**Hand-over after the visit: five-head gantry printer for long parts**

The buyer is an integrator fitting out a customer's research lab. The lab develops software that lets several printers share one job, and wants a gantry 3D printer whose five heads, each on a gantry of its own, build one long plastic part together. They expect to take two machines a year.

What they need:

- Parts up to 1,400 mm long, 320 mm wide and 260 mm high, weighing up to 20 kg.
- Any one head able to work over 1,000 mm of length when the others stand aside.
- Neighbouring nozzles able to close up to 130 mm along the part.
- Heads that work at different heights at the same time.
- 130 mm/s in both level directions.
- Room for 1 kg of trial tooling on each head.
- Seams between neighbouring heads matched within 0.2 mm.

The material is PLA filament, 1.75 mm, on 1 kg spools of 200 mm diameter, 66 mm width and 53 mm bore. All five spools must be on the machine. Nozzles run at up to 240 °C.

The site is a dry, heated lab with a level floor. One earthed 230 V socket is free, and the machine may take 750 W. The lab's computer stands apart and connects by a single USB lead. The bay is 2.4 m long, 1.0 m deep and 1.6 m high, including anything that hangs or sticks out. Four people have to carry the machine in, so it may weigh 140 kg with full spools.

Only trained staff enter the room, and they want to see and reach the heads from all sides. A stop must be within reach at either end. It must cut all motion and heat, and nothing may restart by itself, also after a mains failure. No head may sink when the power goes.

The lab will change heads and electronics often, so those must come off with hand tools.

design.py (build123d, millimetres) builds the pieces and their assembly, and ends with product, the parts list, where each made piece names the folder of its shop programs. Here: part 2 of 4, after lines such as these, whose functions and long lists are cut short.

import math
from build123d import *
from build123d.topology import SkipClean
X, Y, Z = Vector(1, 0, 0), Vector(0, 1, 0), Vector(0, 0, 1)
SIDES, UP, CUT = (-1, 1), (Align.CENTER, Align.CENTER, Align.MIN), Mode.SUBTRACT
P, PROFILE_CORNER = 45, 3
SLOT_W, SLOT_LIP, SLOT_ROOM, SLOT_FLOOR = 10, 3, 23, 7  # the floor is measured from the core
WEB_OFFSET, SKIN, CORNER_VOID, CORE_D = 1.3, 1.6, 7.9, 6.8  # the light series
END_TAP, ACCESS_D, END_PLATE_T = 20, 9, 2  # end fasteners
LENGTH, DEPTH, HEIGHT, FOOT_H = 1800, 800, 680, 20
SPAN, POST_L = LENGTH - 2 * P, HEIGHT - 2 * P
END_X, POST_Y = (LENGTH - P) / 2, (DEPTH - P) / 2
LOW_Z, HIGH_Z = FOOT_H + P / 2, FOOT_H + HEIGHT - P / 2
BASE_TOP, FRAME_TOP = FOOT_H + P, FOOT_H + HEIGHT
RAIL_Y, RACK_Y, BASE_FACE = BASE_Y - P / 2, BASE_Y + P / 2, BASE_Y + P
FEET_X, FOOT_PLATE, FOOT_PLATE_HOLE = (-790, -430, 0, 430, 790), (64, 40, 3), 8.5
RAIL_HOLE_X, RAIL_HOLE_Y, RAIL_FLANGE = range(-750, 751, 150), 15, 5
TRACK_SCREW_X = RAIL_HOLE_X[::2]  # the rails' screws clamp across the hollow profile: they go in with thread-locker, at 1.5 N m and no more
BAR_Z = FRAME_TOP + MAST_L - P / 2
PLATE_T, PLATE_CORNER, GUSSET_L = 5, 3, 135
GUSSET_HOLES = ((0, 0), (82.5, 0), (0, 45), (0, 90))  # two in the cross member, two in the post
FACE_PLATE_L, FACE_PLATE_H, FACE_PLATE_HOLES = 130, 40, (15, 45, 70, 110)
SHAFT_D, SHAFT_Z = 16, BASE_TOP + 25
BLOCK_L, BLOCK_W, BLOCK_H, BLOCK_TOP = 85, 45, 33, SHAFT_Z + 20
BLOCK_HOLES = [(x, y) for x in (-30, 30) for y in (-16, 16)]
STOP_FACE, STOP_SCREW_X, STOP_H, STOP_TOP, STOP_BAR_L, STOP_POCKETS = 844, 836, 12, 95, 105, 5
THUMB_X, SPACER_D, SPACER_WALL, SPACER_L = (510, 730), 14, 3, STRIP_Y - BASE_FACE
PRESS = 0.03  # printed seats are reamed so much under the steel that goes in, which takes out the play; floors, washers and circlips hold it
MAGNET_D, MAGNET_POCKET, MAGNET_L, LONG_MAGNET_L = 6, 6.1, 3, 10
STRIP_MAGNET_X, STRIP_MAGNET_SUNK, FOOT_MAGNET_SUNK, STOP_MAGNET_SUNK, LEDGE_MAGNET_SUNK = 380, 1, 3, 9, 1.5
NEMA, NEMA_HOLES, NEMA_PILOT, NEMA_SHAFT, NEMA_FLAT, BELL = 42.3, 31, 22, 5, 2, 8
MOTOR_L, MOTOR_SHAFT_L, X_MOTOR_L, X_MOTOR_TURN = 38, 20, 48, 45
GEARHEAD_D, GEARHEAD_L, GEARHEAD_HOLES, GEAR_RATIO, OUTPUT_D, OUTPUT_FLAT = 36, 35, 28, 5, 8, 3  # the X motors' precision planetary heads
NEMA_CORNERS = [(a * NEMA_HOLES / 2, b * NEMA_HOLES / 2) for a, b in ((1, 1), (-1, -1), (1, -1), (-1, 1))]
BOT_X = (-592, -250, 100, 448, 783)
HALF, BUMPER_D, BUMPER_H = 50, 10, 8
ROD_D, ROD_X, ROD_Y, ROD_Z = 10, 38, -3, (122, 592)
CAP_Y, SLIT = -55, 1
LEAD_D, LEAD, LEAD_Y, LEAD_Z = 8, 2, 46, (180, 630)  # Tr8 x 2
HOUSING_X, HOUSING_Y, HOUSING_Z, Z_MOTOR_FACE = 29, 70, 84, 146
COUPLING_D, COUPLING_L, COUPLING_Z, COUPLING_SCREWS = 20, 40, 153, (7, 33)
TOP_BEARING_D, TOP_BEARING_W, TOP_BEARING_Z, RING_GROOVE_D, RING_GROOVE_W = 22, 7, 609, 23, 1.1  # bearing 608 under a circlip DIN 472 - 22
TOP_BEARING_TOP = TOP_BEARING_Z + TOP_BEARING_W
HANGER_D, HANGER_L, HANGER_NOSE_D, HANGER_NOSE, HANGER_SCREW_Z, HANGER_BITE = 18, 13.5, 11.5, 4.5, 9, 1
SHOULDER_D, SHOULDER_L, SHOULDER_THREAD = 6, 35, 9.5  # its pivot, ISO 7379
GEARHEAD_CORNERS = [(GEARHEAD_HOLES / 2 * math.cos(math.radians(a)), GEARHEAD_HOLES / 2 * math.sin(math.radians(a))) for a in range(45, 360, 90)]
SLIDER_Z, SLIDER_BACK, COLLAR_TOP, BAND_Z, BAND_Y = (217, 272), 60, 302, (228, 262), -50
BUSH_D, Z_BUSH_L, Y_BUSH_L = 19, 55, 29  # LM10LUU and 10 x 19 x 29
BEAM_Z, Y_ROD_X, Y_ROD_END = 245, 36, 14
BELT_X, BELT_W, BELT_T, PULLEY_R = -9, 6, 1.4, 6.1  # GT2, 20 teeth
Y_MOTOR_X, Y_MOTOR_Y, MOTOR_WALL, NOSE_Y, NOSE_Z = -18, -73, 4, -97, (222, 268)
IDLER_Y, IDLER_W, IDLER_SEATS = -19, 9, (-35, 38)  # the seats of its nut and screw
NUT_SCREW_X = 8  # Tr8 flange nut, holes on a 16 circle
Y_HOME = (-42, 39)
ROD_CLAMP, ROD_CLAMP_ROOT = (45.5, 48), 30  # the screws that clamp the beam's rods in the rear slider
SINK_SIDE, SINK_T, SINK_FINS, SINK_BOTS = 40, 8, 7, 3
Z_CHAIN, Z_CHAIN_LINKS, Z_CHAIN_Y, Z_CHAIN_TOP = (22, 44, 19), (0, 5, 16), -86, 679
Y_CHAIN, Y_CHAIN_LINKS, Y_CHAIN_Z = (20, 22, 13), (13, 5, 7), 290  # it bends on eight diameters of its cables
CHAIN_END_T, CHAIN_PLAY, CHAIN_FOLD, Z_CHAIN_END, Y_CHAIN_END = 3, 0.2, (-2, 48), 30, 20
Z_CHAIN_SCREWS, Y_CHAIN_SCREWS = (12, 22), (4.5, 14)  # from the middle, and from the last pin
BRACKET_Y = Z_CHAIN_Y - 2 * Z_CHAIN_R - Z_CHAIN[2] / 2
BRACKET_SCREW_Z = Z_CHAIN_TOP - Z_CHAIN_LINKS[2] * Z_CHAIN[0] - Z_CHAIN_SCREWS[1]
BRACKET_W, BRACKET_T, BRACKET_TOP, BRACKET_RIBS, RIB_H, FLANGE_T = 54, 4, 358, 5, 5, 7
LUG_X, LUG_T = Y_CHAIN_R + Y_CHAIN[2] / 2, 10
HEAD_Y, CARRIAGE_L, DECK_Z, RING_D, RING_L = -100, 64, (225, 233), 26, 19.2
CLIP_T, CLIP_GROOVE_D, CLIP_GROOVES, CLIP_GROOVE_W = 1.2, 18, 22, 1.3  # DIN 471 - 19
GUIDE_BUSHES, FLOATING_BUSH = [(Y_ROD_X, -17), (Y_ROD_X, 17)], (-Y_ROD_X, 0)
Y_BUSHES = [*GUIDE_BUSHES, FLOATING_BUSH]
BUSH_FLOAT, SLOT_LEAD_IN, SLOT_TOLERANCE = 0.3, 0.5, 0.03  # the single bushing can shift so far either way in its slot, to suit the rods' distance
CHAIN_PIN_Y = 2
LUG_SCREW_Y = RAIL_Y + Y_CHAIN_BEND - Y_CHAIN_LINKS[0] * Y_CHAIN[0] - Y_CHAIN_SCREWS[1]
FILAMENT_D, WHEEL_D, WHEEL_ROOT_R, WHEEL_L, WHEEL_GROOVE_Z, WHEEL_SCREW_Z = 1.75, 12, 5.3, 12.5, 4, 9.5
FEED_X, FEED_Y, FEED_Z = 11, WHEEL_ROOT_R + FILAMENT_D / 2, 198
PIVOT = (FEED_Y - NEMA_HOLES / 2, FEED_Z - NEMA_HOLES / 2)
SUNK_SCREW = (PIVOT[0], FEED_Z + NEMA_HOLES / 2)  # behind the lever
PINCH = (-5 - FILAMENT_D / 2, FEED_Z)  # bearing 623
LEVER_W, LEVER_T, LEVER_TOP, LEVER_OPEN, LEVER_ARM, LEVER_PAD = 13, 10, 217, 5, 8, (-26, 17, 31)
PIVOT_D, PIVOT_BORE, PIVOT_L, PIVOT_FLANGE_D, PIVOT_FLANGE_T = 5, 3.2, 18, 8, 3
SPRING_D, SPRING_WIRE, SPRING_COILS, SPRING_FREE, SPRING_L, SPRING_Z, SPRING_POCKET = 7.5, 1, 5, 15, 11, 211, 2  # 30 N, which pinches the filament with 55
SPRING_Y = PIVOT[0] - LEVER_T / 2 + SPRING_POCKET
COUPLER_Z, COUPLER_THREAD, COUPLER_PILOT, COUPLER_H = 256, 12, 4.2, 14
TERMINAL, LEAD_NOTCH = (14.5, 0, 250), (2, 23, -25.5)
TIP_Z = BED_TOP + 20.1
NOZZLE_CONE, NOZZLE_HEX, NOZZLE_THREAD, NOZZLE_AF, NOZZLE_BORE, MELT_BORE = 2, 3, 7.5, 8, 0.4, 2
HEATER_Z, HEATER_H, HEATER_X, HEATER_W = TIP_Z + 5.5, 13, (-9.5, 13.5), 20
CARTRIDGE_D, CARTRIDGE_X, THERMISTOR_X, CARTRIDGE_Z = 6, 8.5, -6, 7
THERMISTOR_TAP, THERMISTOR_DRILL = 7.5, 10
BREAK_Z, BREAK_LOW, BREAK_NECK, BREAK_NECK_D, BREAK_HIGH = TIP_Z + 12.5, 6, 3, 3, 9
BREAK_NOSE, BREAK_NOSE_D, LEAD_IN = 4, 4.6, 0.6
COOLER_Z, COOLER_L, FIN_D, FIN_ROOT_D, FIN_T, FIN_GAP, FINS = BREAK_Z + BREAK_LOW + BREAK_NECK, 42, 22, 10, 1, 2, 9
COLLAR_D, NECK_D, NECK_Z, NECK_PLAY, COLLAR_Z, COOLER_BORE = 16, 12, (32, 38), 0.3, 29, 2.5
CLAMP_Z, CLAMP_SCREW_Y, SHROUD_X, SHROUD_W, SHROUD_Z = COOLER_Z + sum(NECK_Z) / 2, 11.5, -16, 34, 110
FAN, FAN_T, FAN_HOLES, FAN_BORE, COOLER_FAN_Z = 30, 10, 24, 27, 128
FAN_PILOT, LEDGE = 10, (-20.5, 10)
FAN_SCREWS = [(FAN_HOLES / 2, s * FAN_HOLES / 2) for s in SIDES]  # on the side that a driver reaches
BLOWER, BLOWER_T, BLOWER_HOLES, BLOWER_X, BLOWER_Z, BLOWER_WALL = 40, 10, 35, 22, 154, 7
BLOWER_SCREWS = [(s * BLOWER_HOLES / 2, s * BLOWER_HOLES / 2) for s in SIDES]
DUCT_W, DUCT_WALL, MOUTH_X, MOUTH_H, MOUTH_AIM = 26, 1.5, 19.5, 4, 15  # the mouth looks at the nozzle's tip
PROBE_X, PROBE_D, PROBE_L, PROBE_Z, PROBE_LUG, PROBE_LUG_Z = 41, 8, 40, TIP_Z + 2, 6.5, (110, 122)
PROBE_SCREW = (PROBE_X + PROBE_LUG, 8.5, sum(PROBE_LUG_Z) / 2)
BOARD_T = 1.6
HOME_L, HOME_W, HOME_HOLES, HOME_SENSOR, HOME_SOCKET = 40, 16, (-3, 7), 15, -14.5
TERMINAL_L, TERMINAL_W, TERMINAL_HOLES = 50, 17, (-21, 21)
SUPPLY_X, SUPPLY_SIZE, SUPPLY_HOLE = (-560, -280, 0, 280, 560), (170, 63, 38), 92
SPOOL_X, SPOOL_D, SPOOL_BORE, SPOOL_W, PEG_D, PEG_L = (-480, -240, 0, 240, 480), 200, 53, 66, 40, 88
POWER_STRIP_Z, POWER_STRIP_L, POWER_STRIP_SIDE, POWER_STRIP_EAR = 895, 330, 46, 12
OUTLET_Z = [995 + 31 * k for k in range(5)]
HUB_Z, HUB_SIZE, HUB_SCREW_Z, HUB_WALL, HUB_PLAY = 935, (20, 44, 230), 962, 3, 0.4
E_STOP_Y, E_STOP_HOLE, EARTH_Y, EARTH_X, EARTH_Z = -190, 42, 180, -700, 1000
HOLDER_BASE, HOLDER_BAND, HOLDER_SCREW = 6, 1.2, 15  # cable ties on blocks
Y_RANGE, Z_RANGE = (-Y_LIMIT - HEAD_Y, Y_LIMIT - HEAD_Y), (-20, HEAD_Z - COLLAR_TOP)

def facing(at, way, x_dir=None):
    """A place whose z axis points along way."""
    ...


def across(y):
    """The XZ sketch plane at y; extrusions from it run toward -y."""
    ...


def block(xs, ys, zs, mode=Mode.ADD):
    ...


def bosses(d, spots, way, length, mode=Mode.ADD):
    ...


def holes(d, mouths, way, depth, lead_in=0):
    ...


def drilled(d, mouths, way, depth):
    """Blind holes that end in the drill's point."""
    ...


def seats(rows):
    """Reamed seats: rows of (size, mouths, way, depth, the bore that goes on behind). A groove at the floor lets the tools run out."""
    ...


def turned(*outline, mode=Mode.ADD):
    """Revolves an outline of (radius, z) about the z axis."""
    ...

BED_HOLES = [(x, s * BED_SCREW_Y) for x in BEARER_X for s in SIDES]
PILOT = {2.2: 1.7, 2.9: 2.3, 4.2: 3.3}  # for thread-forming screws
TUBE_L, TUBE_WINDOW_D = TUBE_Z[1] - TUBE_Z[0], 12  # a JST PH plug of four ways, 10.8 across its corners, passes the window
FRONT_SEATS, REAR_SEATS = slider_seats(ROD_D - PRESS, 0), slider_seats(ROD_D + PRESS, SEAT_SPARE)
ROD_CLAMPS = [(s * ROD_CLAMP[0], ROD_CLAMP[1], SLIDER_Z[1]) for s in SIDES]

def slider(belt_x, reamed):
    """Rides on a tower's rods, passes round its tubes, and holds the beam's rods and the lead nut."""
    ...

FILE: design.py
def make_front_slider():
    wall, pulley_side = Y_MOTOR_X + MOTOR_WALL, 22
    with BuildPart() as front:
        add(slider(BELT_X, FRONT_SEATS))
        block((Y_MOTOR_X, wall), (NOSE_Y, BAND_Y), NOSE_Z)
        block((wall, pulley_side), (NOSE_Y, BAND_Y + 2), (NOSE_Z[1] - 3.5, NOSE_Z[1]))
        block((wall, pulley_side), (BAND_Y, BAND_Y + 2), (BAND_Z[1], NOSE_Z[1]))
        block((wall, pulley_side), (NOSE_Y, NOSE_Y + 4), NOSE_Z)
        block((wall, 8), (NOSE_Y, NOSE_Y + 13), (BEAM_Z - 6, BEAM_Z + 6))
        with BuildSketch(Plane.YZ.offset(Y_MOTOR_X)):  # slots, to tension the belt
            with Locations((Y_MOTOR_Y, BEAM_Z)):
                SlotCenterToCenter(2, NEMA_PILOT + 0.4)
                with Locations(*NEMA_CORNERS):
                    SlotCenterToCenter(2, 3.4)
        extrude(amount=MOTOR_WALL, mode=CUT)
        holes(PILOT[4.2], [(0, NOSE_Y, BEAM_Z)], Y, 13)
        block((LUG_X, LUG_X + LUG_T), (LUG_SCREW_Y - 7, SLIDER_BACK), (SLIDER_Z[1], Y_CHAIN_Z + Y_CHAIN[1] / 2))
        holes(PILOT[2.9], [(LUG_X, LUG_SCREW_Y, Y_CHAIN_Z + s * Y_CHAIN_SCREWS[0]) for s in SIDES], X, LUG_T)
        holes(PILOT[2.2], [(Y_HOME[0], Y_HOME[1] + u, SLIDER_Z[1]) for u in HOME_HOLES], -Z, 9)
    return front.part


def make_rear_slider():
    """It slides on the beam's rods until it runs freely on its tower, and two slit jaws then clamp them. The idler's screw passes right through, and clamps its hub between two bosses."""
    nut, head = IDLER_SEATS
    with BuildPart() as rear:
        add(slider(-BELT_X, REAR_SEATS))
        block((-BELT_X - IDLER_W / 2 - 1, -BELT_X + IDLER_W / 2 + 1), (IDLER_Y - 10, IDLER_Y + 10), (SLIDER_Z[0], BEAM_Z + 10), CUT)
        for s in SIDES:
            bosses(8, [(-BELT_X + s * IDLER_W / 2, IDLER_Y, BEAM_Z)], s * X, 1)
            block((s * Y_ROD_X, s * HALF), (ROD_CLAMP_ROOT, SLIDER_BACK), (BEAM_Z - SLIT / 2, BEAM_Z + SLIT / 2), CUT)
            block((s * (Y_ROD_X - 12), s * HALF), (ROD_CLAMP_ROOT, ROD_CLAMP_ROOT + SLIT), (SLIDER_Z[0], BEAM_Z), CUT)
        holes(4.5, ROD_CLAMPS, -Z, SLIDER_Z[1] - BEAM_Z)
        holes(PILOT[4.2], ROD_CLAMPS, -Z, 42)
        holes(5.3, [(nut, IDLER_Y, BEAM_Z)], X, head - nut)
        holes(9.2, [(head, IDLER_Y, BEAM_Z)], X, HALF)
        with BuildSketch(Plane.YZ.offset(nut)), Locations((IDLER_Y, BEAM_Z)):
            RegularPolygon(4.15, 6, major_radius=False, rotation=90)
        extrude(amount=-HALF, mode=CUT)
    return rear.part


def make_chain_bracket():
    """Holds the chain's moving end out in front of the slider; its lip lies on the slider's nose."""
    half, face, shelf = BRACKET_W / 2, BRACKET_Y - BRACKET_T, NOSE_Z[1]
    rib_pitch, rib_w = (BRACKET_W - 7) / (BRACKET_RIBS - 1), 7
    with BuildPart() as bracket:
        with BuildSketch(Plane.YZ):
            Polygon((face, BRACKET_TOP), (face, shelf + 3), (face + 9, shelf - 4), (NOSE_Y - FLANGE_T - 8, shelf - 4), (NOSE_Y - FLANGE_T, shelf - 12), (NOSE_Y - FLANGE_T, NOSE_Z[0]),
                    (NOSE_Y, NOSE_Z[0]), (NOSE_Y, shelf), (NOSE_Y + 8, shelf), (NOSE_Y + 8, shelf + 3), (BRACKET_Y, shelf + 3), (BRACKET_Y, BRACKET_TOP), align=None)
        extrude(amount=half, both=True)
        with BuildSketch(*[Plane.YZ.offset(s * (half - 2)) for s in SIDES]):
            Polygon((BRACKET_Y, BRACKET_TOP), (BRACKET_Y, shelf + 3), (NOSE_Y, shelf + 3), (BRACKET_Y + 22, shelf + 36), (BRACKET_Y + 22, BRACKET_TOP), align=None)
        extrude(amount=2, both=True)
        with BuildSketch(*[Plane.YZ.offset((k - BRACKET_RIBS // 2) * rib_pitch) for k in range(BRACKET_RIBS)]):
            Polygon((face, BRACKET_TOP), (face - RIB_H, BRACKET_TOP - 2), (face - RIB_H, shelf + 10), (face, shelf + 3), align=None)
        extrude(amount=rib_w / 2, both=True)
        block((-half, half), (face - RIB_H, face), (BRACKET_SCREW_Z - 4, BRACKET_SCREW_Z + 4))
        holes(3.4, [(s * Z_CHAIN_SCREWS[0], face - RIB_H, BRACKET_SCREW_Z) for s in SIDES], Y, BRACKET_T + RIB_H)
        holes(4.5, [(0, NOSE_Y - FLANGE_T, BEAM_Z)], Y, FLANGE_T)
    return bracket.part


def sink_section():
    fin, base = 2, 2.5
    with BuildSketch(mode=Mode.PRIVATE) as comb:
        Rectangle(SINK_SIDE, base, align=(Align.CENTER, Align.MIN))
        with GridLocations((SINK_SIDE - fin) / (SINK_FINS - 1), 0, SINK_FINS, 1):
            Rectangle(fin, SINK_T, align=(Align.CENTER, Align.MIN))
    return comb.sketch


def make_motor_sink():
    with BuildPart() as sink:
        extrude(Plane.YZ * sink_section(), SINK_SIDE / 2, both=True)
    return sink.part


# ---------------------------------------------------------------- head

def neck_seat():
    """The groove mount's room, for the carriage and the shroud. The collar bears on the rib, where the filament pushes it; there is play over the collar and under the rib."""
    holes(NECK_D, [(0, 0, COOLER_Z)], Z, COOLER_L)
    holes(COLLAR_D + 0.4, [(0, 0, COOLER_Z + NECK_Z[1])], Z, COOLER_L - NECK_Z[1] + NECK_PLAY)
    holes(COLLAR_D + 0.4, [(0, 0, COOLER_Z)], Z, NECK_Z[0] + NECK_PLAY)


FLAG_Z, FLAG_L = SLIDER_Z[1] + BOARD_T + 3.8, 7
FLAG = (Y_HOME[0], -CARRIAGE_L / 2 - FLAG_L, FLAG_Z)
TERMINAL_POSTS = [(TERMINAL[0], TERMINAL[1] + u, TERMINAL[2]) for u in TERMINAL_HOLES]
CARRIAGE_SEATS = [(BUSH_D - PRESS, [(x, y - RING_L / 2, BEAM_Z) for x, y in GUIDE_BUSHES], Y, RING_L, BUSH_D)]
SLOT_MOUTH, BUSH_SLOT_W = (FLOATING_BUSH[0], FLOATING_BUSH[1] + RING_L / 2, BEAM_Z), BUSH_D - PRESS


def bushing_slot():
    """Two bushings on one rod guide the head, and the third only keeps it from turning: it lies between the flats of this slot without play, and its circlips keep it in."""
    for grow, depth, taper in ((0, RING_L, 0), (SLOT_LEAD_IN, SLOT_LEAD_IN, 45)):
        with BuildSketch(facing(SLOT_MOUTH, -Y), mode=Mode.PRIVATE) as slot:
            SlotCenterToCenter(2 * BUSH_FLOAT, BUSH_SLOT_W + 2 * grow)
        extrude(slot.sketch, depth, taper=taper, mode=CUT)


def duct_section(grow):
    """Down from the blower, and round an elbow toward the nozzle's tip."""
    near, far, top, half = BLOWER_X + 1 - grow, BLOWER_X + BLOWER_T - 1 + grow, BLOWER_Z - BLOWER / 2, MOUTH_H / 2 + grow
    elbow = [(far, half + 1), (far - 4, -half), (MOUTH_X, -half), (MOUTH_X, half), (near, half)]
    with BuildSketch(Plane.XZ, mode=Mode.PRIVATE) as section:
        Polygon((near, top), (far, top), *[(x, TIP_Z + x * math.tan(math.radians(MOUTH_AIM)) + off) for x, off in elbow], align=None)
    return section.sketch


def make_carriage():
    """Deck with bushing rings, belt slot, chain post and board posts above; feed motor wall, filament guides, hot end seat, print cooling duct and probe clamp below."""
    half, wall, cooler_top = CARRIAGE_L / 2, FEED_X - MOTOR_WALL, COOLER_Z + COOLER_L
    spring_wall, belt_z, rib = SPRING_Y - SPRING_L + SPRING_POCKET, BEAM_Z - PULLEY_R, NEMA / 2 + 2
    lever_stop = PIVOT[0] - LEVER_T / 2 * math.cos(math.radians(LEVER_OPEN)) - (LEVER_TOP - PIVOT[1]) * math.sin(math.radians(LEVER_OPEN))
    with BuildPart() as carriage:
        with BuildSketch(Plane.XY.offset(DECK_Z[0])):
            RectangleRounded(2 * Y_ROD_X + 8, CARRIAGE_L, 3)
        extrude(amount=DECK_Z[1] - DECK_Z[0])
        bosses(RING_D, [(x, y - RING_L / 2, BEAM_Z) for x, y in Y_BUSHES], Y, RING_L)
        for x, y in Y_BUSHES:
            block((x - math.copysign(10, x), x + math.copysign(4, x)), (y - RING_L / 2, y + RING_L / 2), (DECK_Z[1], BEAM_Z))
        block((BELT_X - 3.5, 0), (-14, 14), (DECK_Z[1], belt_z + 3.5))
        bosses(10, [(0, 0, DECK_Z[1])], Z, COUPLER_Z - DECK_Z[1])
        block((BELT_X - 3.5, BELT_X + BELT_W / 2), (-half, half), (belt_z - BELT_T, belt_z), CUT)
        with Locations((BELT_X - 0.25, 0, belt_z - 0.3)), GridLocations(0, 2, 1, 14):  # seven teeth grip each end of the belt
            Box(BELT_W + 0.5, 0.8, 0.6)
        block((-LUG_X - LUG_T, -LUG_X), (-RING_L / 2, RING_L / 2), (BEAM_Z, FLAG_Z))
        block((-LUG_X - LUG_T, -LUG_X), (-half + 14, CHAIN_PIN_Y - 2), (FLAG_Z - 8, Y_CHAIN_Z + Y_CHAIN[1] / 2))
        block((-LUG_X - LUG_T, -LUG_X), (FLAG[1], -half + 14), (FLAG_Z, FLAG_Z + 8))  # the arm of the Y sensor's magnet
        bosses(MAGNET_D + 5, [FLAG], Z, 8)
        bosses(7, TERMINAL_POSTS, -Z, TERMINAL[2] - DECK_Z[1])
        block((wall, FEED_X), (FEED_Y - rib - 1.5, FEED_Y + rib + 1.5), (FEED_Z - NEMA / 2, DECK_Z[0]))
        block((wall, FEED_X), (spring_wall - 4, FEED_Y - rib), (SPRING_Z - 6, DECK_Z[0]))
        with BuildSketch(*[across(FEED_Y + s * rib) for s in SIDES]):  # ribs either side of the motor
            Polygon((FEED_X, FEED_Z - NEMA / 2), (FEED_X + 4, FEED_Z - NEMA / 2), (Y_ROD_X, DECK_Z[0]), (FEED_X, DECK_Z[0]), align=None)
        extrude(amount=1.5, both=True)
        block((-4, FEED_X), (-3, 5), (cooler_top, FEED_Z - NEMA / 2))
        block((-4, wall), (-3, 5), (cooler_top, FEED_Z - 8))
        block((-4, wall), (-3, 4), (FEED_Z + 8, DECK_Z[0]))
        block((-LEVER_W / 2, wall), (spring_wall - 4, spring_wall), (SPRING_Z - 6, DECK_Z[0]))
        block((-LEVER_W / 2, wall), (spring_wall, lever_stop), (LEVER_TOP - 1.5, DECK_Z[0]))
        block((SLIT / 2, BLOWER_X), (-SHROUD_W / 2, SHROUD_W / 2), (COOLER_Z + COLLAR_Z, cooler_top + 4))
        block((wall - 2, FEED_X), (-SHROUD_W / 2, SHROUD_W / 2), (cooler_top, FEED_Z - NEMA / 2))
        block((BLOWER_X - BLOWER_WALL, BLOWER_X), (-BLOWER / 2, BLOWER / 2), (BLOWER_Z - BLOWER / 2 - 4, BLOWER_Z + BLOWER / 2))
        extrude(duct_section(DUCT_WALL), DUCT_W / 2 + DUCT_WALL, both=True)
        extrude(duct_section(0), DUCT_W / 2, both=True, mode=CUT)
        holes(PILOT[2.2], [(BLOWER_X, y, BLOWER_Z + z) for y, z in BLOWER_SCREWS], -X, BLOWER_WALL)
        block((PROBE_X - PROBE_LUG, PROBE_X + PROBE_LUG), (-PROBE_LUG, PROBE_SCREW[1] + 4), PROBE_LUG_Z)
        block((BLOWER_X + BLOWER_T, PROBE_X), (-PROBE_LUG, PROBE_SCREW[1] + 4), PROBE_LUG_Z)
        block((PROBE_X - SLIT / 2, PROBE_X + SLIT / 2), (0, PROBE_SCREW[1] + 4), PROBE_LUG_Z, CUT)
        holes(PROBE_D + 0.2, [(PROBE_X, 0, PROBE_LUG_Z[0])], Z, PROBE_LUG_Z[1] - PROBE_LUG_Z[0], 0.5)
        holes(3.4, [PROBE_SCREW], -X, PROBE_LUG)
        holes(PILOT[2.9], [PROBE_SCREW], -X, 14)
        neck_seat()
        holes(PILOT[2.9], [(SLIT / 2, s * CLAMP_SCREW_Y, CLAMP_Z) for s in SIDES], X, 11)
        seats(CARRIAGE_SEATS)
        bushing_slot()
        holes(NEMA_PILOT + 0.4, [(FEED_X, FEED_Y, FEED_Z)], -X, MOTOR_WALL, 0.3)
        holes(3.4, [(FEED_X, FEED_Y + y, FEED_Z + z) for y, z in NEMA_CORNERS], -X, MOTOR_WALL)
        holes(3.4, [(wall, *SUNK_SCREW)], X, MOTOR_WALL, 1.66)
        holes(PIVOT_D + 0.3, [(wall, *PIVOT)], X, MOTOR_WALL)
        holes(2.4, [(0, 0, cooler_top)], Z, COUPLER_Z - cooler_top)
        holes(2.4, [(0, 0, FEED_Z - 8)], -Z, 2, LEAD_IN)
        holes(COUPLER_PILOT, [(0, 0, COUPLER_Z)], -Z, COUPLER_THREAD + 1, 0.3)
        holes(SPRING_D + 0.5, [(0, spring_wall, SPRING_Z)], -Y, SPRING_POCKET)
        holes(PILOT[2.9], [(-LUG_X, CHAIN_PIN_Y - Y_CHAIN_SCREWS[1], Y_CHAIN_Z + s * Y_CHAIN_SCREWS[0]) for s in SIDES], -X, LUG_T)
        holes(PILOT[2.9], TERMINAL_POSTS, -Z, 13)
        holes(MAGNET_POCKET, [FLAG], Z, MAGNET_L)
        block(LEAD_NOTCH[:2], (-half, LEAD_NOTCH[2]), DECK_Z, CUT)
    return carriage.part


def make_shroud():
    """Clamps the hot end's neck, and leads the fan's air through the fins; the Z sensor finds the magnet in its ledge."""
    with BuildPart() as shroud:
        with BuildSketch(Plane.XY.offset(SHROUD_Z)) as plan:
            with Locations((SHROUD_X, 0)):
                Rectangle(-SHROUD_X - SLIT / 2, SHROUD_W, align=(Align.MIN, Align.CENTER))
            chamfer(plan.vertices().group_by(Axis.X)[0], 1)
        extrude(amount=COOLER_Z + COOLER_L - 0.3 - SHROUD_Z)
        block((LEDGE[0] - 5, SHROUD_X), (LEDGE[1] - 6, LEDGE[1] + 6), (SHROUD_Z, COOLER_FAN_Z - FAN / 2 - 0.4))
        holes(MAGNET_POCKET, [(*LEDGE, SHROUD_Z)], Z, LEDGE_MAGNET_SUNK)
        holes(FIN_D + 1, [(0, 0, SHROUD_Z)], Z, COOLER_Z + COLLAR_Z - 1 - SHROUD_Z)
        block((SHROUD_X + 2.5, 0), (-HEATER_W / 2 - 4, HEATER_W / 2 + 4), (SHROUD_Z, COOLER_Z - 1.5), CUT)
        holes(FAN_BORE - 2, [(SHROUD_X, 0, COOLER_FAN_Z)], X, -SHROUD_X - 5)
        neck_seat()
        holes(3.4, [(SHROUD_X, s * CLAMP_SCREW_Y, CLAMP_Z) for s in SIDES], X, -SHROUD_X)
        holes(PILOT[2.9], [(SHROUD_X, y, COOLER_FAN_Z + z) for z, y in FAN_SCREWS], X, FAN_PILOT)
    return shroud.part


def make_lever():
    """Presses its bearing against the filament; the thumb opens it by lifting the pad on its arm toward the deck."""
    y, z = PIVOT
    with BuildPart() as lever:
        with BuildSketch(Plane.YZ):
            with Locations((y, z)):
                Circle(LEVER_T / 2)
                Rectangle(LEVER_T, LEVER_TOP - z, align=(Align.CENTER, Align.MIN))
            with Locations(PINCH):
                Circle(4)
        extrude(amount=LEVER_W / 2, both=True)
        arm, (pad_x, pad_near, pad_far) = -LEVER_W / 2 - 1, LEVER_PAD
        with BuildSketch(Plane.XY.offset(LEVER_TOP)) as plan:
            Polygon((arm - LEVER_ARM, y - LEVER_T / 2), (0, y - LEVER_T / 2), (0, y + LEVER_T / 2), (arm, y + LEVER_T / 2), (arm, pad_far), (pad_x, pad_far), (pad_x, pad_near), (arm - LEVER_ARM, 0), align=None)
            fillet(plan.vertices().filter_by(lambda v: v.X < -1), 3)
        extrude(amount=LEVER_ARM, dir=-Z)
        holes(11.4, [(-2.2, *PINCH)], X, 4.4)
        holes(PILOT[2.9], [(-LEVER_W / 2, *PINCH)], X, LEVER_W)
        holes(PIVOT_D + 0.3, [(-LEVER_W / 2, y, z)], X, LEVER_W, 0.3)
        holes(SPRING_D + 0.5, [(0, y - LEVER_T / 2, SPRING_Z)], Y, SPRING_POCKET)
    return lever.part


def make_pivot_bush():
    """Its screw draws it onto the motor's face, and leaves the lever free."""
    r, flange, top = PIVOT_D / 2, PIVOT_FLANGE_D / 2, PIVOT_L + PIVOT_FLANGE_T
    with BuildPart() as bush:
        turned((PIVOT_BORE / 2, 0), (r - 0.3, 0), (r, 0.3), (r, PIVOT_L), (flange, PIVOT_L), (flange, top), (PIVOT_BORE / 2, top))
    return bush.part


def make_spring():
    with BuildPart() as spring:
        with BuildSketch():
            Circle(SPRING_D / 2)
            Circle(SPRING_D / 2 - SPRING_WIRE, mode=CUT)
        extrude(amount=SPRING_L)
    return spring.part


WHEEL_TRACK = 5


def make_feed_wheel():
    """The filament runs on the knurled track."""
    r, bore = WHEEL_D / 2, NEMA_SHAFT / 2
    with BuildPart() as wheel:
        turned((bore, 0), (WHEEL_ROOT_R - 0.3, 0), (WHEEL_ROOT_R, 0.3), (WHEEL_ROOT_R, WHEEL_GROOVE_Z + WHEEL_TRACK / 2), (r, WHEEL_GROOVE_Z + WHEEL_TRACK / 2), (r, WHEEL_L), (bore, WHEEL_L))
        holes(3, [(0, 0, WHEEL_SCREW_Z)], X, r)
    return wheel.part


FIN_GAPS = [FIN_T + k * (FIN_T + FIN_GAP) for k in range(FINS - 1)]
FINS_TOP, COOLER_TAP, COOLER_DRILL = FIN_GAPS[-1] + FIN_GAP + FIN_T, BREAK_HIGH + 1.5, BREAK_HIGH + BREAK_NOSE
COOLER_GROOVES = [(z, z + FIN_GAP, FIN_ROOT_D) for z in FIN_GAPS] + [(FINS_TOP, COLLAR_Z, FIN_ROOT_D), (*NECK_Z, NECK_D)]


def make_cooler():
    with BuildPart() as cooler:
        turned((0, 0), (FIN_D / 2, 0), (FIN_D / 2, FINS_TOP), (COLLAR_D / 2, FINS_TOP), (COLLAR_D / 2, COOLER_L), (0, COOLER_L))
        for low, high, d in COOLER_GROOVES:
            turned((d / 2, low), (FIN_D, low), (FIN_D, high), (d / 2, high), mode=CUT)
        holes(5, [(0, 0, 0)], Z, COOLER_DRILL)
        holes(6, [(0, 0, 0)], Z, COOLER_TAP)
        holes(COOLER_BORE, [(0, 0, COOLER_L)], -Z, COOLER_L, LEAD_IN)
    return cooler.part


BREAK_L, THREAD_CHAMFER = BREAK_LOW + BREAK_NECK + BREAK_HIGH + BREAK_NOSE, 0.6


def make_heat_break():
    """M6 at both ends: the nozzle seals on one face, and the nose tightens on the cooler's floor. The neck keeps the heat down; it bears 15 N across the tip, and gives first in a crash."""
    r, neck, nose, c = 3, BREAK_NECK_D / 2, BREAK_NOSE_D / 2, THREAD_CHAMFER
    shoulder = BREAK_L - BREAK_NOSE
    with BuildPart() as tube:
        turned((0, 0), (r - c, 0), (r, c), (r, BREAK_LOW), (neck, BREAK_LOW), (neck, BREAK_LOW + BREAK_NECK),
               (r, BREAK_LOW + BREAK_NECK), (r, shoulder - r + nose), (nose, shoulder), (nose, BREAK_L), (0, BREAK_L))
        holes(MELT_BORE, [(0, 0, BREAK_L)], -Z, BREAK_L, LEAD_IN)
    return tube.part


def make_heater_block():
    with BuildPart() as heater:
        block(HEATER_X, (-HEATER_W / 2, HEATER_W / 2), (0, HEATER_H))
        holes(6, [(0, 0, 0)], Z, HEATER_H)
        holes(CARTRIDGE_D, [(CARTRIDGE_X, -HEATER_W / 2, CARTRIDGE_Z)], Y, HEATER_W)
        holes(3, [(THERMISTOR_X, -HEATER_W / 2, CARTRIDGE_Z)], Y, THERMISTOR_TAP)
        drilled(2.5, [(THERMISTOR_X, -HEATER_W / 2, CARTRIDGE_Z)], Y, THERMISTOR_DRILL)
        holes(3, [(CARTRIDGE_X, 0, 0)], Z, CARTRIDGE_Z)
    return heater.part


NOZZLE_L, NOZZLE_RELIEF, NOZZLE_RELIEF_D, NOZZLE_LAND, NOZZLE_TIP_R, NOZZLE_CONE_R = NOZZLE_CONE + NOZZLE_HEX + NOZZLE_THREAD, 2, 4.6, 1.4, 0.6, 2.2


def make_nozzle():
    shoulder, c = NOZZLE_CONE + NOZZLE_HEX, THREAD_CHAMFER
    with BuildPart() as nozzle:
        turned((0, 0), (NOZZLE_TIP_R, 0), (NOZZLE_CONE_R, NOZZLE_CONE), (NOZZLE_RELIEF_D / 2, shoulder), (NOZZLE_RELIEF_D / 2, shoulder + NOZZLE_RELIEF),
               (3, shoulder + NOZZLE_RELIEF), (3, NOZZLE_L - c), (3 - c, NOZZLE_L), (0, NOZZLE_L))
        with BuildSketch(Plane.XY.offset(NOZZLE_CONE)):
            RegularPolygon(NOZZLE_AF / 2, 6, major_radius=False)
        extrude(amount=NOZZLE_HEX)
        drilled(MELT_BORE, [(0, 0, NOZZLE_L)], -Z, NOZZLE_L - NOZZLE_LAND)
        holes(NOZZLE_BORE, [(0, 0, 0)], Z, NOZZLE_LAND)
    return nozzle.part


# ---------------------------------------------------------------- bought parts

HEX_KEY = {2: 1.5, 3: 2.5, 5: 4}


def hex_socket(key, top, depth):
    with BuildSketch(Plane.XY.offset(top), mode=Mode.PRIVATE) as socket:
        RegularPolygon(key / 2, 6, major_radius=False)
    extrude(socket.sketch, -depth, mode=CUT)


def make_screw(name):
    """A standard screw by its name, such as ISO4762 M3x10."""
    kind, size = name.split()
    d, length = (float(n) for n in size.lstrip("M").split("x"))
    r = d / 2
    shank = [(0, -length), (r * 0.8, -length), (r, -length + r * 0.2)]
    with BuildPart() as screw:
        if kind == "ISO4762":
            head = {2: 3.8, 3: 5.5, 5: 8.5}[d] / 2
            turned(*shank, (r, 0), (head, 0), (head, d), (0, d))
            hex_socket(HEX_KEY[d], d, 0.55 * d)
        elif kind == "ISO7380":
            head, high = {3: 5.7, 4: 7.6, 5: 9.5, 8: 14}[d] / 2, 0.55 * d
            turned(*shank, (r, 0), (head, 0), (head, 0.15 * high), (0.85 * head, 0.55 * high), (0.45 * head, high), (0, high))
            hex_socket(0.62 * d, high, 0.6 * high)
        elif kind == "ISO10642":
            turned(*shank, (r, -0.62 * d), (1.12 * d, 0), (0, 0))
            hex_socket(0.6 * d, 0, 0.4 * d)
        elif kind == "ISO4026":
            turned(*shank, (r, 0), (0, 0))
            hex_socket(d / 2, 0, 0.4 * length)
        else:
            head, high = 0.95 * d, 0.83 * d
            turned((0, -length), (0.1 * d, -length), (r, -length + 0.8 * d), (r, 0), (head, 0), (head, 0.55 * high), (0.65 * head, high), (0, high))
            block((-0.5 * head, 0.5 * head), (-0.1 * d, 0.1 * d), (0.5 * high, high), CUT)
            block((-0.1 * d, 0.1 * d), (-0.5 * head, 0.5 * head), (0.5 * high, high), CUT)
    return screw.part


def make_sleeve(outside, inside, length):
    """Rods, washers, bushings and bearing rings, from z = 0 up."""
    with BuildPart() as sleeve:
        with BuildSketch():
            Circle(outside / 2)
            if inside:
                Circle(inside / 2, mode=CUT)
        extrude(amount=length)
    return sleeve.part


def make_rod(d, length):
    """With a lead-in at each end."""
    with BuildPart() as rod:
        Cylinder(d / 2, length, align=UP)
        chamfer(rod.edges().filter_by(GeomType.CIRCLE), 0.8)
    return rod.part


def make_lead_screw():
    """The collars' set screws reach into its thread, which is left plain but for two dents"""
    with BuildPart() as screw:
        add(make_rod(LEAD_D, LEAD_Z[1] - LEAD_Z[0]))
        with Locations(*[facing((0, LEAD_D / 2, z - LEAD_Z[0]), -Y) for z in (TOP_BEARING_Z - HANGER_SCREW_Z, TOP_BEARING_TOP + HANGER_SCREW_Z)]):
            Cone(HANGER_BITE + 0.2, 0.2, HANGER_BITE, align=UP, mode=CUT)
    return screw.part


POINT_SCREW_L = (HANGER_D - LEAD_D) / 2 + HANGER_BITE

def make_point_screw():
    """ISO 4027 M4."""
    with BuildPart() as screw:
        turned((0, -POINT_SCREW_L), (0.2, -POINT_SCREW_L), (2, 1.8 - POINT_SCREW_L), (2, 0), (0, 0))
        hex_socket(2, 0, 2)
    return screw.part


def make_shoulder_screw():
    """ISO 7379, with an M5 thread."""
    r, end = (SHOULDER_D - PRESS) / 2, SHOULDER_L + SHOULDER_THREAD
    with BuildPart() as screw:
        turned((0, -end), (2, -end), (2.5, 0.5 - end), (2.5, -SHOULDER_L), (r, -SHOULDER_L), (r, 0), (5, 0), (5, 4), (4.5, 4.5), (0, 4.5))
        hex_socket(3, 4.5, 2.5)
    return screw.part


def make_coupling():
    """Its slits let it bend and stretch, so that it passes on torque alone."""
    r, motor, screw, edge, step = COUPLING_D / 2, NEMA_SHAFT / 2, LEAD_D / 2, 0.5, Z_MOTOR_FACE + MOTOR_SHAFT_L - COUPLING_Z
    with BuildPart() as coupling:
        turned((motor, 0), (r - edge, 0), (r, edge), (r, COUPLING_L - edge), (r - edge, COUPLING_L), (screw + edge, COUPLING_L), (screw, COUPLING_L - edge), (screw, step), (motor, step))
        holes(4, [(0, 0, z) for z in COUPLING_SCREWS], X, r)
        with Locations(*[Pos(0, 0, step + 2 + 2 * k) * Rot(Z=90 * k) * Pos(r - 6, 0) for k in range(6)]):
            Box(COUPLING_D, COUPLING_D, 0.5, mode=CUT)
    return coupling.part


def make_bore_circlip():
    """DIN 472, with its lugs on +x."""
    r = RING_GROOVE_D / 2
    with BuildPart() as clip:
        with BuildSketch():
            Circle(r)
            with Locations((0.5, 0)):
                Circle(r - 2, mode=CUT)
            with Locations(*[(r - 2.9, s * 3.5) for s in SIDES]):
                Circle(2)
                Circle(0.9, mode=CUT)
            Rectangle(2 * r, 3, align=(Align.MIN, Align.CENTER), mode=CUT)
        extrude(amount=1)
    return clip.part


FLANGE_NUT_H = 5


def make_flange_nut():
    """DIN 6923 M5."""
    with BuildPart() as nut:
        with BuildSketch():
            RegularPolygon(4, 6, major_radius=False)
        extrude(amount=FLANGE_NUT_H)
        turned((0, 0), (5.9, 0), (5.9, 1), (3.9, 2), (0, 2))
        holes(5, [(0, 0, 0)], Z, FLANGE_NUT_H)
    return nut.part


def holder_rise(d):
    return HOLDER_BASE + HOLDER_BAND + d / 2


def make_cable_holder(d, glides=False):
    """A block on a profile's face, with a tie round cables that run along the slot, which is along x. It has an ear for a screw, or a foot that glides in the slot."""
    with BuildPart() as holder:
        block((-8, 8), (-9, 9), (0.5 * glides, HOLDER_BASE))
        with BuildSketch(Plane.YZ), Locations((0, holder_rise(d))):
            Circle(d / 2 + HOLDER_BAND + 0.3)
            Circle(d / 2, mode=CUT)
        extrude(amount=4, both=True)
        if glides:
            block((-8, 8), (-9, 9), (-SLOT_LIP - 3, -SLOT_LIP))
            block((-8, 8), (-4.7, 4.7), (-SLOT_LIP, 0.5))
        else:
            block((8, HOLDER_SCREW + 7), (-9, 9), (0, 3))
            holes(5.5, [(HOLDER_SCREW, 0, 0)], Z, 3)
    return holder.part


NUT_DEPTH = (0.5, SLOT_LIP + 6)


def make_slot_nut(d):
    """For a 10 mm slot along x, from the profile's face."""
    with BuildPart() as nut:
        block((-10, 10), (-9.5, 9.5), (-NUT_DEPTH[1], -SLOT_LIP))
        block((-10, 10), (-4.9, 4.9), (-SLOT_LIP, -NUT_DEPTH[0]))
        holes(d, [(0, 0, 0)], -Z, NUT_DEPTH[1])
    return nut.part


def make_end_plate():
    """Of an end fastener: it lies under the lips of a slot along x, and its screw draws the next profile's end against them."""
    with BuildPart() as plate:
        with BuildSketch():
            RectangleRounded(20, 19, 2)
            Circle(4.2, mode=CUT)
        extrude(amount=END_PLATE_T)
    return plate.part


def make_lock_nut(d):
    """ISO 10511."""
    key, hexagon, high = {3: (5.5, 2.4, 4), 5: (8, 4.7, 6.2)}[d]
    with BuildPart() as nut:
        with BuildSketch():
            RegularPolygon(key / 2, 6, major_radius=False)
        extrude(amount=hexagon)
        bosses(0.94 * key, [(0, 0, 0)], Z, high)
        holes(d, [(0, 0, 0)], Z, high)
    return nut.part


def make_y_bushing():
    """LM10UU-AJ: its shell is slit, and the tight seat or slot closes the balls onto the rod. The slit and the balls are left out"""
    with BuildPart() as bushing:
        turned((0, 0), (BUSH_D / 2, 0), (BUSH_D / 2, Y_BUSH_L), (0, Y_BUSH_L))
        for low in (Y_BUSH_L - CLIP_GROOVES) / 2, (Y_BUSH_L + CLIP_GROOVES) / 2 - CLIP_GROOVE_W:
            turned((CLIP_GROOVE_D / 2, low), (BUSH_D, low), (BUSH_D, low + CLIP_GROOVE_W), (CLIP_GROOVE_D / 2, low + CLIP_GROOVE_W), mode=CUT)
        holes(ROD_D + 0.01, [(0, 0, 0)], Z, Y_BUSH_L)
    return bushing.part


def make_circlip():
    """Its lugs are on +x."""
    r = CLIP_GROOVE_D / 2
    lugs = [(r + 1.5, s * 3) for s in SIDES]
    with BuildPart() as clip:
        with BuildSketch():
            with Locations((-0.6, 0)):
                Circle(r + 1.9)
            with Locations(*lugs):
                Circle(2.2)
                Circle(0.9, mode=CUT)
            Circle(r, mode=CUT)
            Rectangle(2 * r, 2, align=(Align.MIN, Align.CENTER), mode=CUT)
        extrude(amount=CLIP_T / 2, both=True)
    return clip.part


def make_grommet():
    """For a tube's window; it is split, and goes round the cables after their plugs have passed."""
    r = TUBE_WINDOW_D / 2
    with BuildPart() as grommet:
        turned((r - 1.2, -4.5), (r + 0.1, -4.5), (r + 0.1, 0), (r + 1.8, 0), (r + 1.8, 1), (r + 1, 1.8), (r - 0.4, 1.8), (r - 1.2, 1))
        block((0, r + 2), (-0.1, 0.1), (-4.5, 1.8), CUT)
    return grommet.part


def make_end_cap():
    void = P / 2 - SKIN - CORNER_VOID / 2
    with BuildPart() as cap:
        with BuildSketch():
            RectangleRounded(P, P, PROFILE_CORNER)
        extrude(amount=3)
        chamfer(cap.edges().group_by(Axis.Z)[-1], 0.8)
        bosses(CORE_D + 0.04, [(0, 0, 0)], -Z, 8)
        bosses(CORNER_VOID, [(s * void, s * void, 0) for s in SIDES], -Z, 6)
    return cap.part


def make_rubber_foot():
    plate = FOOT_PLATE[2]
    with BuildPart() as foot:
        turned((0, -FOOT_H), (13, -FOOT_H), (15.5, -FOOT_H + 3), (19, -plate), (4, -plate), (4, 10), (0, 10))
    return foot.part


def make_bumper():
    with BuildPart() as bumper:
        bosses(BUMPER_D, [(0, 0, 0)], -Z, BUMPER_H)
    return bumper.part


THUMB_L = 90


def make_thumb_screw():
    with BuildPart() as screw:
        turned((0, -THUMB_L), (2.5, -THUMB_L), (2.5, 0), (5, 0), (5, 3), (7, 3), (7, 8), (0, 8))
    return screw.part


NEMA_TAP = 4.5


def make_rail():
    """SBR16, screwed down through its flanges from above: the front one to a straightedge, the rear one as a gantry runs along."""
    rise = SHAFT_Z - BASE_TOP
    with BuildPart() as rail:
        with BuildSketch(Plane.YZ):
            Polygon((-20, 0), (20, 0), (20, RAIL_FLANGE), (9, RAIL_FLANGE), (4, rise - 6), (-4, rise - 6), (-9, RAIL_FLANGE), (-20, RAIL_FLANGE), align=None)
            with Locations((0, rise)):
                Circle(SHAFT_D / 2)
        extrude(amount=SPAN / 2, both=True)
        holes(5.5, [(x, s * RAIL_HOLE_Y, 0) for x in RAIL_HOLE_X for s in SIDES], Z, RAIL_FLANGE)
    return rail.part


def make_rail_block():
    """SBR16LUU, about its shaft."""
    top = BLOCK_TOP - SHAFT_Z
    low = top - BLOCK_H
    with BuildPart() as housing:
        with BuildSketch(Plane.YZ):
            with Locations((0, low)):
                Rectangle(BLOCK_W, BLOCK_H, align=(Align.CENTER, Align.MIN))
            Circle(SHAFT_D / 2 + 0.016, mode=CUT)
            Polygon((-5, -5), (-11, low), (11, low), (5, -5), align=None, mode=CUT)
        extrude(amount=BLOCK_L / 2, both=True)
        holes(5, [(x, y, top) for x, y in BLOCK_HOLES], -Z, 12)
    return housing.part


def motor_outline(corner, side=NEMA):
    with BuildSketch(mode=Mode.PRIVATE) as outline:
        Rectangle(side, side)
        chamfer(outline.vertices(), corner)
    return outline.sketch


def make_motor_bells(length):
    """A stepper's two end bells, with the plug on +x; the face is at z = 0."""
    with BuildPart() as bells:
        extrude(motor_outline(3), -BELL)
        extrude(Pos(0, 0, -length) * motor_outline(3), BELL)
        bosses(NEMA_PILOT, [(0, 0, 0)], Z, 2)
        block((NEMA / 2, NEMA / 2 + 5), (-8, 8), (-length + 1, -length + BELL))
        holes(NEMA_SHAFT + 0.1, [(0, 0, 2)], -Z, length + 2)
        holes(3, [(x, y, 0) for x, y in NEMA_CORNERS], -Z, NEMA_TAP)
    return bells.part


def make_motor_stator(length):
    with BuildPart() as stator:
        extrude(Pos(0, 0, -BELL) * motor_outline(5), -(length - 2 * BELL))
        holes(22.4, [(0, 0, 0)], -Z, length)
        with BuildSketch(Plane.XY.offset(-BELL - 1)), PolarLocations(14.5, 8, 22.5):  # the winding slots
            Rectangle(5, 5)
        extrude(amount=-(length - 2 * BELL - 2), mode=CUT)
    return stator.part


def make_motor_cover():
    with BuildPart() as cover:
        extrude(motor_outline(2, NEMA - 4), -1.5)
    return cover.part


def make_gearhead():
    """Its face is at z = 0; the square flange behind takes the motor."""
    with BuildPart() as housing:
        bosses(GEARHEAD_D, [(0, 0, 0)], -Z, GEARHEAD_L)
        extrude(Pos(0, 0, -GEARHEAD_L) * Rot(Z=X_MOTOR_TURN) * motor_outline(3), 7)
        bosses(NEMA_PILOT, [(0, 0, 0)], Z, 2)
        holes(NEMA_PILOT, [(0, 0, -GEARHEAD_L)], Z, GEARHEAD_L - 10)
        holes(OUTPUT_D + 0.1, [(0, 0, 2)], -Z, GEARHEAD_L)
        holes(3, [(x, y, 0) for x, y in GEARHEAD_CORNERS], -Z, 6)
    return housing.part


def make_output_shaft():
    """With the planets' carrier."""
    r = OUTPUT_D / 2
    with BuildPart() as shaft:
        turned((0, -22), (10.9, -22), (10.9, -10.1), (r, -10.1), (r, MOTOR_SHAFT_L - 0.3), (r - 0.3, MOTOR_SHAFT_L), (0, MOTOR_SHAFT_L))
        block((OUTPUT_FLAT, r), (-r, r), (4, MOTOR_SHAFT_L), CUT)
        holes(NEMA_SHAFT + 0.6, [(0, 0, -22)], Z, 9)
    return shaft.part


def make_motor_rotor(length, shaft):
    with BuildPart() as rotor:
        r = NEMA_SHAFT / 2
        turned((0, -length + 1), (r, -length + 1), (r, -length + BELL + 0.1), (11, -length + BELL + 0.1), (11, -BELL - 0.1), (r, -BELL - 0.1), (r, shaft - 0.3), (r - 0.3, shaft), (0, shaft))
        block((NEMA_FLAT, r), (-r, r), (4, shaft), CUT)
    return rotor.part


NUT_FLANGE = 3.5


def make_lead_nut():
    """Tr8 x 2; its thread and the screw's are left plain"""
    with BuildPart() as nut:
        turned((LEAD_D / 2, -10), (5.1, -10), (5.1, 0), (11, 0), (11, NUT_FLANGE), (5.1, NUT_FLANGE), (5.1, 5), (LEAD_D / 2, 5))
        with PolarLocations(NUT_SCREW_X, 4):
            Hole(1.7)
    return nut.part


PULLEY_SCREW_Z = 8


def make_pulley():
    """GT2, 20 teeth, about the belt's middle; the teeth are left out"""
    with BuildPart() as pulley:
        turned((2.5, -4.5), (8, -4.5), (8, -3.5), (PULLEY_R, -3.5), (PULLEY_R, 3.5), (8, 3.5), (8, 11.5), (2.5, 11.5))
        holes(3, [(0, 0, PULLEY_SCREW_Z)], X, 8)
    return pulley.part


def make_idler_wheel():
    with BuildPart() as wheel:
        turned((4.05, -4.2), (9, -4.2), (9, -3.4), (PULLEY_R, -3.4), (PULLEY_R, 3.4), (9, 3.4), (9, 4.2), (4.05, 4.2))
    return wheel.part


BELT_ENDS = (Y_MOTOR_Y - RAIL_Y, RAIL_Y - IDLER_Y)


def make_belt():
    """GT2 x 6. It is an open length with both ends in the carriage, and is drawn endless and without teeth"""
    with BuildPart() as belt:
        with BuildSketch(Plane.YZ), Locations((sum(BELT_ENDS) / 2, 0)):
            SlotCenterToCenter(BELT_ENDS[1] - BELT_ENDS[0], 2 * (PULLEY_R + BELT_T))
            SlotCenterToCenter(BELT_ENDS[1] - BELT_ENDS[0], 2 * PULLEY_R, mode=CUT)
        extrude(amount=BELT_W / 2, both=True)
    return belt.part


def chain_turns(links, travel=0):
    """The angle at each pin, when the moving end has gone so many pitches toward the bend: the bend rolls on by half as many, and keeps its width."""
    before, bend, _ = links
    middle, spread = before + (bend + travel) / 2, bend
    for _ in range(6):
        headings = [90 + min(max((k + 0.5 - middle) / spread * 180, -90), 90) for k in range(sum(links))]
        spread /= math.sin(math.pi / 2 / bend) * sum(math.sin(math.radians(heading)) for heading in headings)
    return [round(b - a, 3) for a, b in zip([0, *headings], [*headings, 180])]


def working_pins(size, links, travel):
    """The pins that the bend rolls over; the links before and after them lie straight all the time."""
    bent = [k for end in travel for k, turn in enumerate(chain_turns(links, end / size[0])) if turn > 0]
    return range(min(bent), max(bent) + 1)


WORKING_PINS = {"Z": working_pins(Z_CHAIN, Z_CHAIN_LINKS, Z_RANGE), "Y": working_pins(Y_CHAIN, Y_CHAIN_LINKS, Y_RANGE)}


def chain_pins(chain, size, links):
    """A place at each pin, with z along the link that follows: the chain comes up to the origin, bends over toward -y and goes down again."""
    pins, at = [], chain * Pos(0, 0, -links[0] * size[0])
    for turn in chain_turns(links):
        pins.append(at * Rot(X=turn))
        at = pins[-1] * Pos(0, 0, size[0])
    return pins


def chain_leaves(size, pin_z, root_z, outer):
    """A link's two side leaves, round about a pin: outer ones have the eyes, inner ones the studs."""
    _, width, height = size
    leaf = width / 20 - CHAIN_PLAY / 2
    middle = width / 2 - leaf / 2 - (0 if outer else leaf + CHAIN_PLAY)
    with BuildSketch(*[Plane.YZ.offset(s * middle) for s in SIDES], mode=Mode.PRIVATE) as leaves:
        with Locations((0, (pin_z + root_z) / 2)):
            Rectangle(height, abs(pin_z - root_z))
        with Locations((0, pin_z)):
            Circle(height / 2)
            if outer:
                Circle(height / 6 + CHAIN_PLAY / 2, mode=CUT)
    extrude(leaves.sketch, leaf / 2, both=True)
    for s in () if outer else SIDES:
        bosses(height / 3, [(s * middle, 0, pin_z)], s * X, width / 2 - middle)


def make_chain_link(size):
    """From its eyes at the origin to its studs, one pitch up."""
    pitch, width, height = size
    waist = (height / 2 + CHAIN_PLAY, pitch - height / 2 - CHAIN_PLAY)
    with BuildPart() as link:
        chain_leaves(size, 0, waist[1], True)
        chain_leaves(size, pitch, waist[0], False)
        for s in SIDES:
            block((s * 0.4 * width, s * width / 2), (-height / 2, height / 2), waist)
            block((-0.4 * width, 0.4 * width), (s * 0.4 * height, s * height / 2), (waist[0], waist[0] + 0.4 * pitch))
    return link.part


def make_chain_end(size, length, screws, outer, straight):
    """The bracket under a chain's first or last pin, with its plate toward +y. The cables are tied to it; the ties are left out, and the links that never bend are one with it"""
    pitch, width, height = size
    top, link = -height / 2 - CHAIN_PLAY, make_chain_link(size)
    with BuildPart() as bracket:
        block((-width / 2, width / 2), (-height / 2, height / 2), (-length, top))
        block((-0.4 * width, 0.4 * width), (-height / 2, height / 2 - CHAIN_END_T), (-length, 0), CUT)
        chain_leaves(size, 0, top, outer)
        holes(3.4, [(s * screws[0], height / 2, -screws[1]) for s in SIDES], -Y, CHAIN_END_T)
        if straight:
            add([Pos(0, 0, (k + outer) * pitch) * Rot(Y=180 * outer) * link for k in range(straight)])
            for s in SIDES:
                bosses(height / 2, [(s * 0.44 * width, 0, k * pitch) for k in range(straight)], s * X, 0.02 * width)
    return bracket.part


def chain_ends(chain, size, links):
    return chain * Pos(0, 0, -links[0] * size[0]), chain_pins(chain, size, links)[-1] * Rot(Y=180)


def make_fan():
    """Its rotor is drawn one with its frame"""
    with BuildPart() as fan:
        with BuildSketch():
            RectangleRounded(FAN, FAN, 2.5)
            Circle(FAN_BORE / 2, mode=CUT)
            Circle(7)
            with PolarLocations(10, 5):
                Rectangle(9, 1.2, rotation=20)
            with GridLocations(FAN_HOLES, FAN_HOLES, 2, 2):
                Circle(1.6, mode=CUT)
        extrude(amount=FAN_T)
    return fan.part


def make_stud(d, length, key, height, bore=0):
    """A hexagon on a threaded shank: the tube coupler and the thermistor."""
    with BuildPart() as stud:
        with BuildSketch():
            RegularPolygon(key / 2, 6, major_radius=False)
        extrude(amount=height)
        bosses(d, [(0, 0, 0)], -Z, length)
        if bore:
            holes(2.4, [(0, 0, height)], -Z, height + length)
            holes(bore, [(0, 0, height)], -Z, height - 2)
    return stud.part


def make_blower():
    """It draws through its face and blows out toward -y; its rotor is drawn one with its case"""
    with BuildPart() as blower:
        with BuildSketch():
            RectangleRounded(BLOWER, BLOWER, 2)
            with GridLocations(BLOWER_HOLES, BLOWER_HOLES, 2, 2):
                Circle(1.2, mode=CUT)
        extrude(amount=BLOWER_T)
        holes(BLOWER - 4, [(0, 0, 1)], Z, BLOWER_T - 2)
        holes(28, [(0, 0, BLOWER_T)], -Z, 1)
        block((-DUCT_W / 2, DUCT_W / 2), (-BLOWER / 2, 0), (1, BLOWER_T - 1), CUT)
        bosses(18, [(0, 0, 1)], Z, BLOWER_T - 3)
    return blower.part


def make_supply():
    length, width, height = SUPPLY_SIZE
    with BuildPart() as supply:
        Box(length, width, height, align=UP)
        fillet(supply.edges().filter_by(Axis.X).group_by(Axis.Z)[-1], 4)
        Box(2 * SUPPLY_HOLE + 14, 30, 3, align=UP)
        holes(5.5, [(s * SUPPLY_HOLE, 0, 0) for s in SIDES], Z, 3)
    return supply.part


def make_spool():
    r, bore = SPOOL_D / 2, SPOOL_BORE / 2
    with BuildPart() as spool:
        turned((bore, 0), (r, 0), (r, 3), (r - 12, 3), (r - 12, SPOOL_W - 3), (r, SPOOL_W - 3), (r, SPOOL_W), (bore, SPOOL_W))
    return spool.part


def make_power_strip():
    """Its back lies at x = 0, its lower end at z = 0."""
    side = POWER_STRIP_SIDE
    with BuildPart() as strip:
        block((0, side), (-side / 2, side / 2), (0, POWER_STRIP_L))
        fillet(strip.edges().filter_by(Axis.Z).group_by(Axis.X)[-1], 5)
        block((0, 3), (-12, 12), (-POWER_STRIP_EAR - 8, POWER_STRIP_L + POWER_STRIP_EAR + 8))
        holes(5.5, [(0, 0, -POWER_STRIP_EAR), (0, 0, POWER_STRIP_L + POWER_STRIP_EAR)], X, 3)
        holes(16, [(side, 0, z - POWER_STRIP_Z) for z in OUTLET_Z], -X, 12)
    return strip.part


PLUG_L = 42


def make_mains_plug():
    with BuildPart() as plug:
        turned((0, -12), (8, -12), (8, 0), (12, 0), (12, 14), (6, 26), (4.5, PLUG_L), (0, PLUG_L))
    return plug.part


HUB_PORT_Z = [120 + 20 * k for k in range(6)]


def make_hub():
    w, d, h = HUB_SIZE
    with BuildPart() as hub:
        block((0, w), (0, d), (0, h))
        fillet(hub.edges().filter_by(Axis.Z), 2)
        for z in HUB_PORT_Z:
            block((w / 2 - 6, w / 2 + 6), (d - 8, d), (z - 2.5, z + 2.5), CUT)
    return hub.part


E_STOP_SIZE, GLANDS, GLAND_L = (44, 64, 40), [(13, 29), (-13, 29)], 18
STARTER_GLANDS = [(20, 36), (-20, 36), (20, 14), (-20, 14)]  # for the stop circuit, the inlet, the outlet and the earth wires


def make_station(size, glands, ear):
    """A switch box with an ear at each end, and its glands toward +y."""
    with BuildPart() as station:
        w, h, high = size
        Box(w, h, high, align=UP)
        fillet(station.edges().filter_by(Axis.Z), 4)
        Box(20, 2 * ear + 14, 3, align=UP)
        bosses(15, [(x, h / 2 - 2, z) for x, z in glands], Y, GLAND_L + 2)
        holes(5.5, [(0, s * ear, 0) for s in SIDES], Z, 3)
    return station.part


def make_start_button():
    """Flush in its collar, so that it isn't pressed by chance; drawn fixed in its box"""
    with BuildPart() as button:
        turned((0, 0), (14, 0), (14, 6), (11.5, 6), (11.5, 5), (0, 5))
    return button.part


WASHER_T, LUG_L = 1.2, 20


def make_earth_lug():
    with BuildPart() as lug:
        with BuildSketch():
            Circle(6)
            Rectangle(LUG_L, 5, align=(Align.MIN, Align.CENTER))
            Circle(2.65, mode=CUT)
        extrude(amount=WASHER_T)
        bosses(5, [(LUG_L, 0, 2.6)], -X, 9)
    return lug.part


def make_stop_button():
    """It is pushed to stop and turned to let go; drawn fixed in its box"""
    with BuildPart() as button:
        turned((0, 0), (11, 0), (11, 10), (19, 10), (19, 15), (12, 20), (0, 21))
    return button.part


PITCH = {2: 0.4, 3: 0.5, 4: 0.7, 5: 0.8, 6: 1, 8: 1.25}


def thread(d, mouth, way, depth, male=False, forming=False):
    return {"male": male, "d": d, "pitch": -PITCH[d] if forming else PITCH[d], "from": list(Vector(mouth)), "to": list(Vector(mouth) + way * depth)}


# ---------------------------------------------------------------- places

FRONT, REAR = Pos(0, -RAIL_Y, 0), Pos(0, RAIL_Y, 0) * Rot(Z=180)
HEAD = Pos(0, HEAD_Y, 0)
BOTS = range(len(BOT_X))
# Where joining plates lie: the end of the frame, the ways out of the corner in y and z, and its y and z. The last two hold the masts
CORNERS = [(s, t, u, t * POST_Y, HIGH_Z if u > 0 else LOW_Z) for s in SIDES for t in SIDES for u in SIDES] + [(s, -1, -1, 0, HIGH_Z) for s in SIDES]


def towers(*places):
    return [tower * at for tower in (FRONT, REAR) for at in places]


def lifted(places, by):
    return [at * Pos(0, 0, by) for at in places]


def motor_screws(motors, wall, corners=NEMA_CORNERS):
    return [motor * Pos(x, y, wall) for motor in motors for x, y in corners]


def set_screw(hub, z, radius):
    return hub * facing((radius, 0, z), X)


# Where a screw meets a slot: z points out of the slot, x along it
GUSSETS = [facing((s * LENGTH / 2 + (PLATE_T * s if s * t * u < 0 else 0), y, z), X * (t * u), -t * Y) for s, t, u, y, z in CORNERS]
PLATE_SLOTS = [facing((s * LENGTH / 2, y - t * a, z - u * b), s * X, Z if b else Y) for s, t, u, y, z in CORNERS for a, b in GUSSET_HOLES]
FACE_SLOTS = [facing((-SPAN / 2 + x, -BASE_FACE, LOW_Z), -Y) for x in FACE_PLATE_HOLES]
FEET_SLOTS = [facing((x, t * RACK_Y, FOOT_H), -Z) for t in SIDES for x in FEET_X]
PEG_SLOTS = [facing((x, -P / 2, BAR_Z), -Y) for x in SPOOL_X]
BED_SLOTS = [facing((x, y, BASE_TOP), Z, Y) for x, y in BED_HOLES]
STOP_SLOTS = [facing((s * STOP_SCREW_X, t * RACK_Y, BASE_TOP), Z, -t * X) for t in SIDES for s in SIDES]
TRACK_SCREWS = [(x, t * RAIL_Y + s * RAIL_HOLE_Y) for t in SIDES for x in TRACK_SCREW_X for s in SIDES]
THUMB_SLOTS = [facing((x, -BASE_FACE, LOW_Z), -Y) for x in THUMB_X]
SUPPLY_SLOTS = [facing((x + s * SUPPLY_HOLE, 0, BAR_Z + P / 2), Z) for x in SUPPLY_X for s in SIDES]
MAST_SLOTS = [facing((-SPAN / 2, 0, POWER_STRIP_Z + z), X, Z) for z in (-POWER_STRIP_EAR, POWER_STRIP_L + POWER_STRIP_EAR)] + [facing((END_X, -P / 2, HUB_SCREW_Z), -Y, Z)]
E_STOP_SLOTS = [facing((s * LENGTH / 2, E_STOP_Y + t * E_STOP_HOLE, HIGH_Z), s * X, Y) for s in SIDES for t in SIDES]
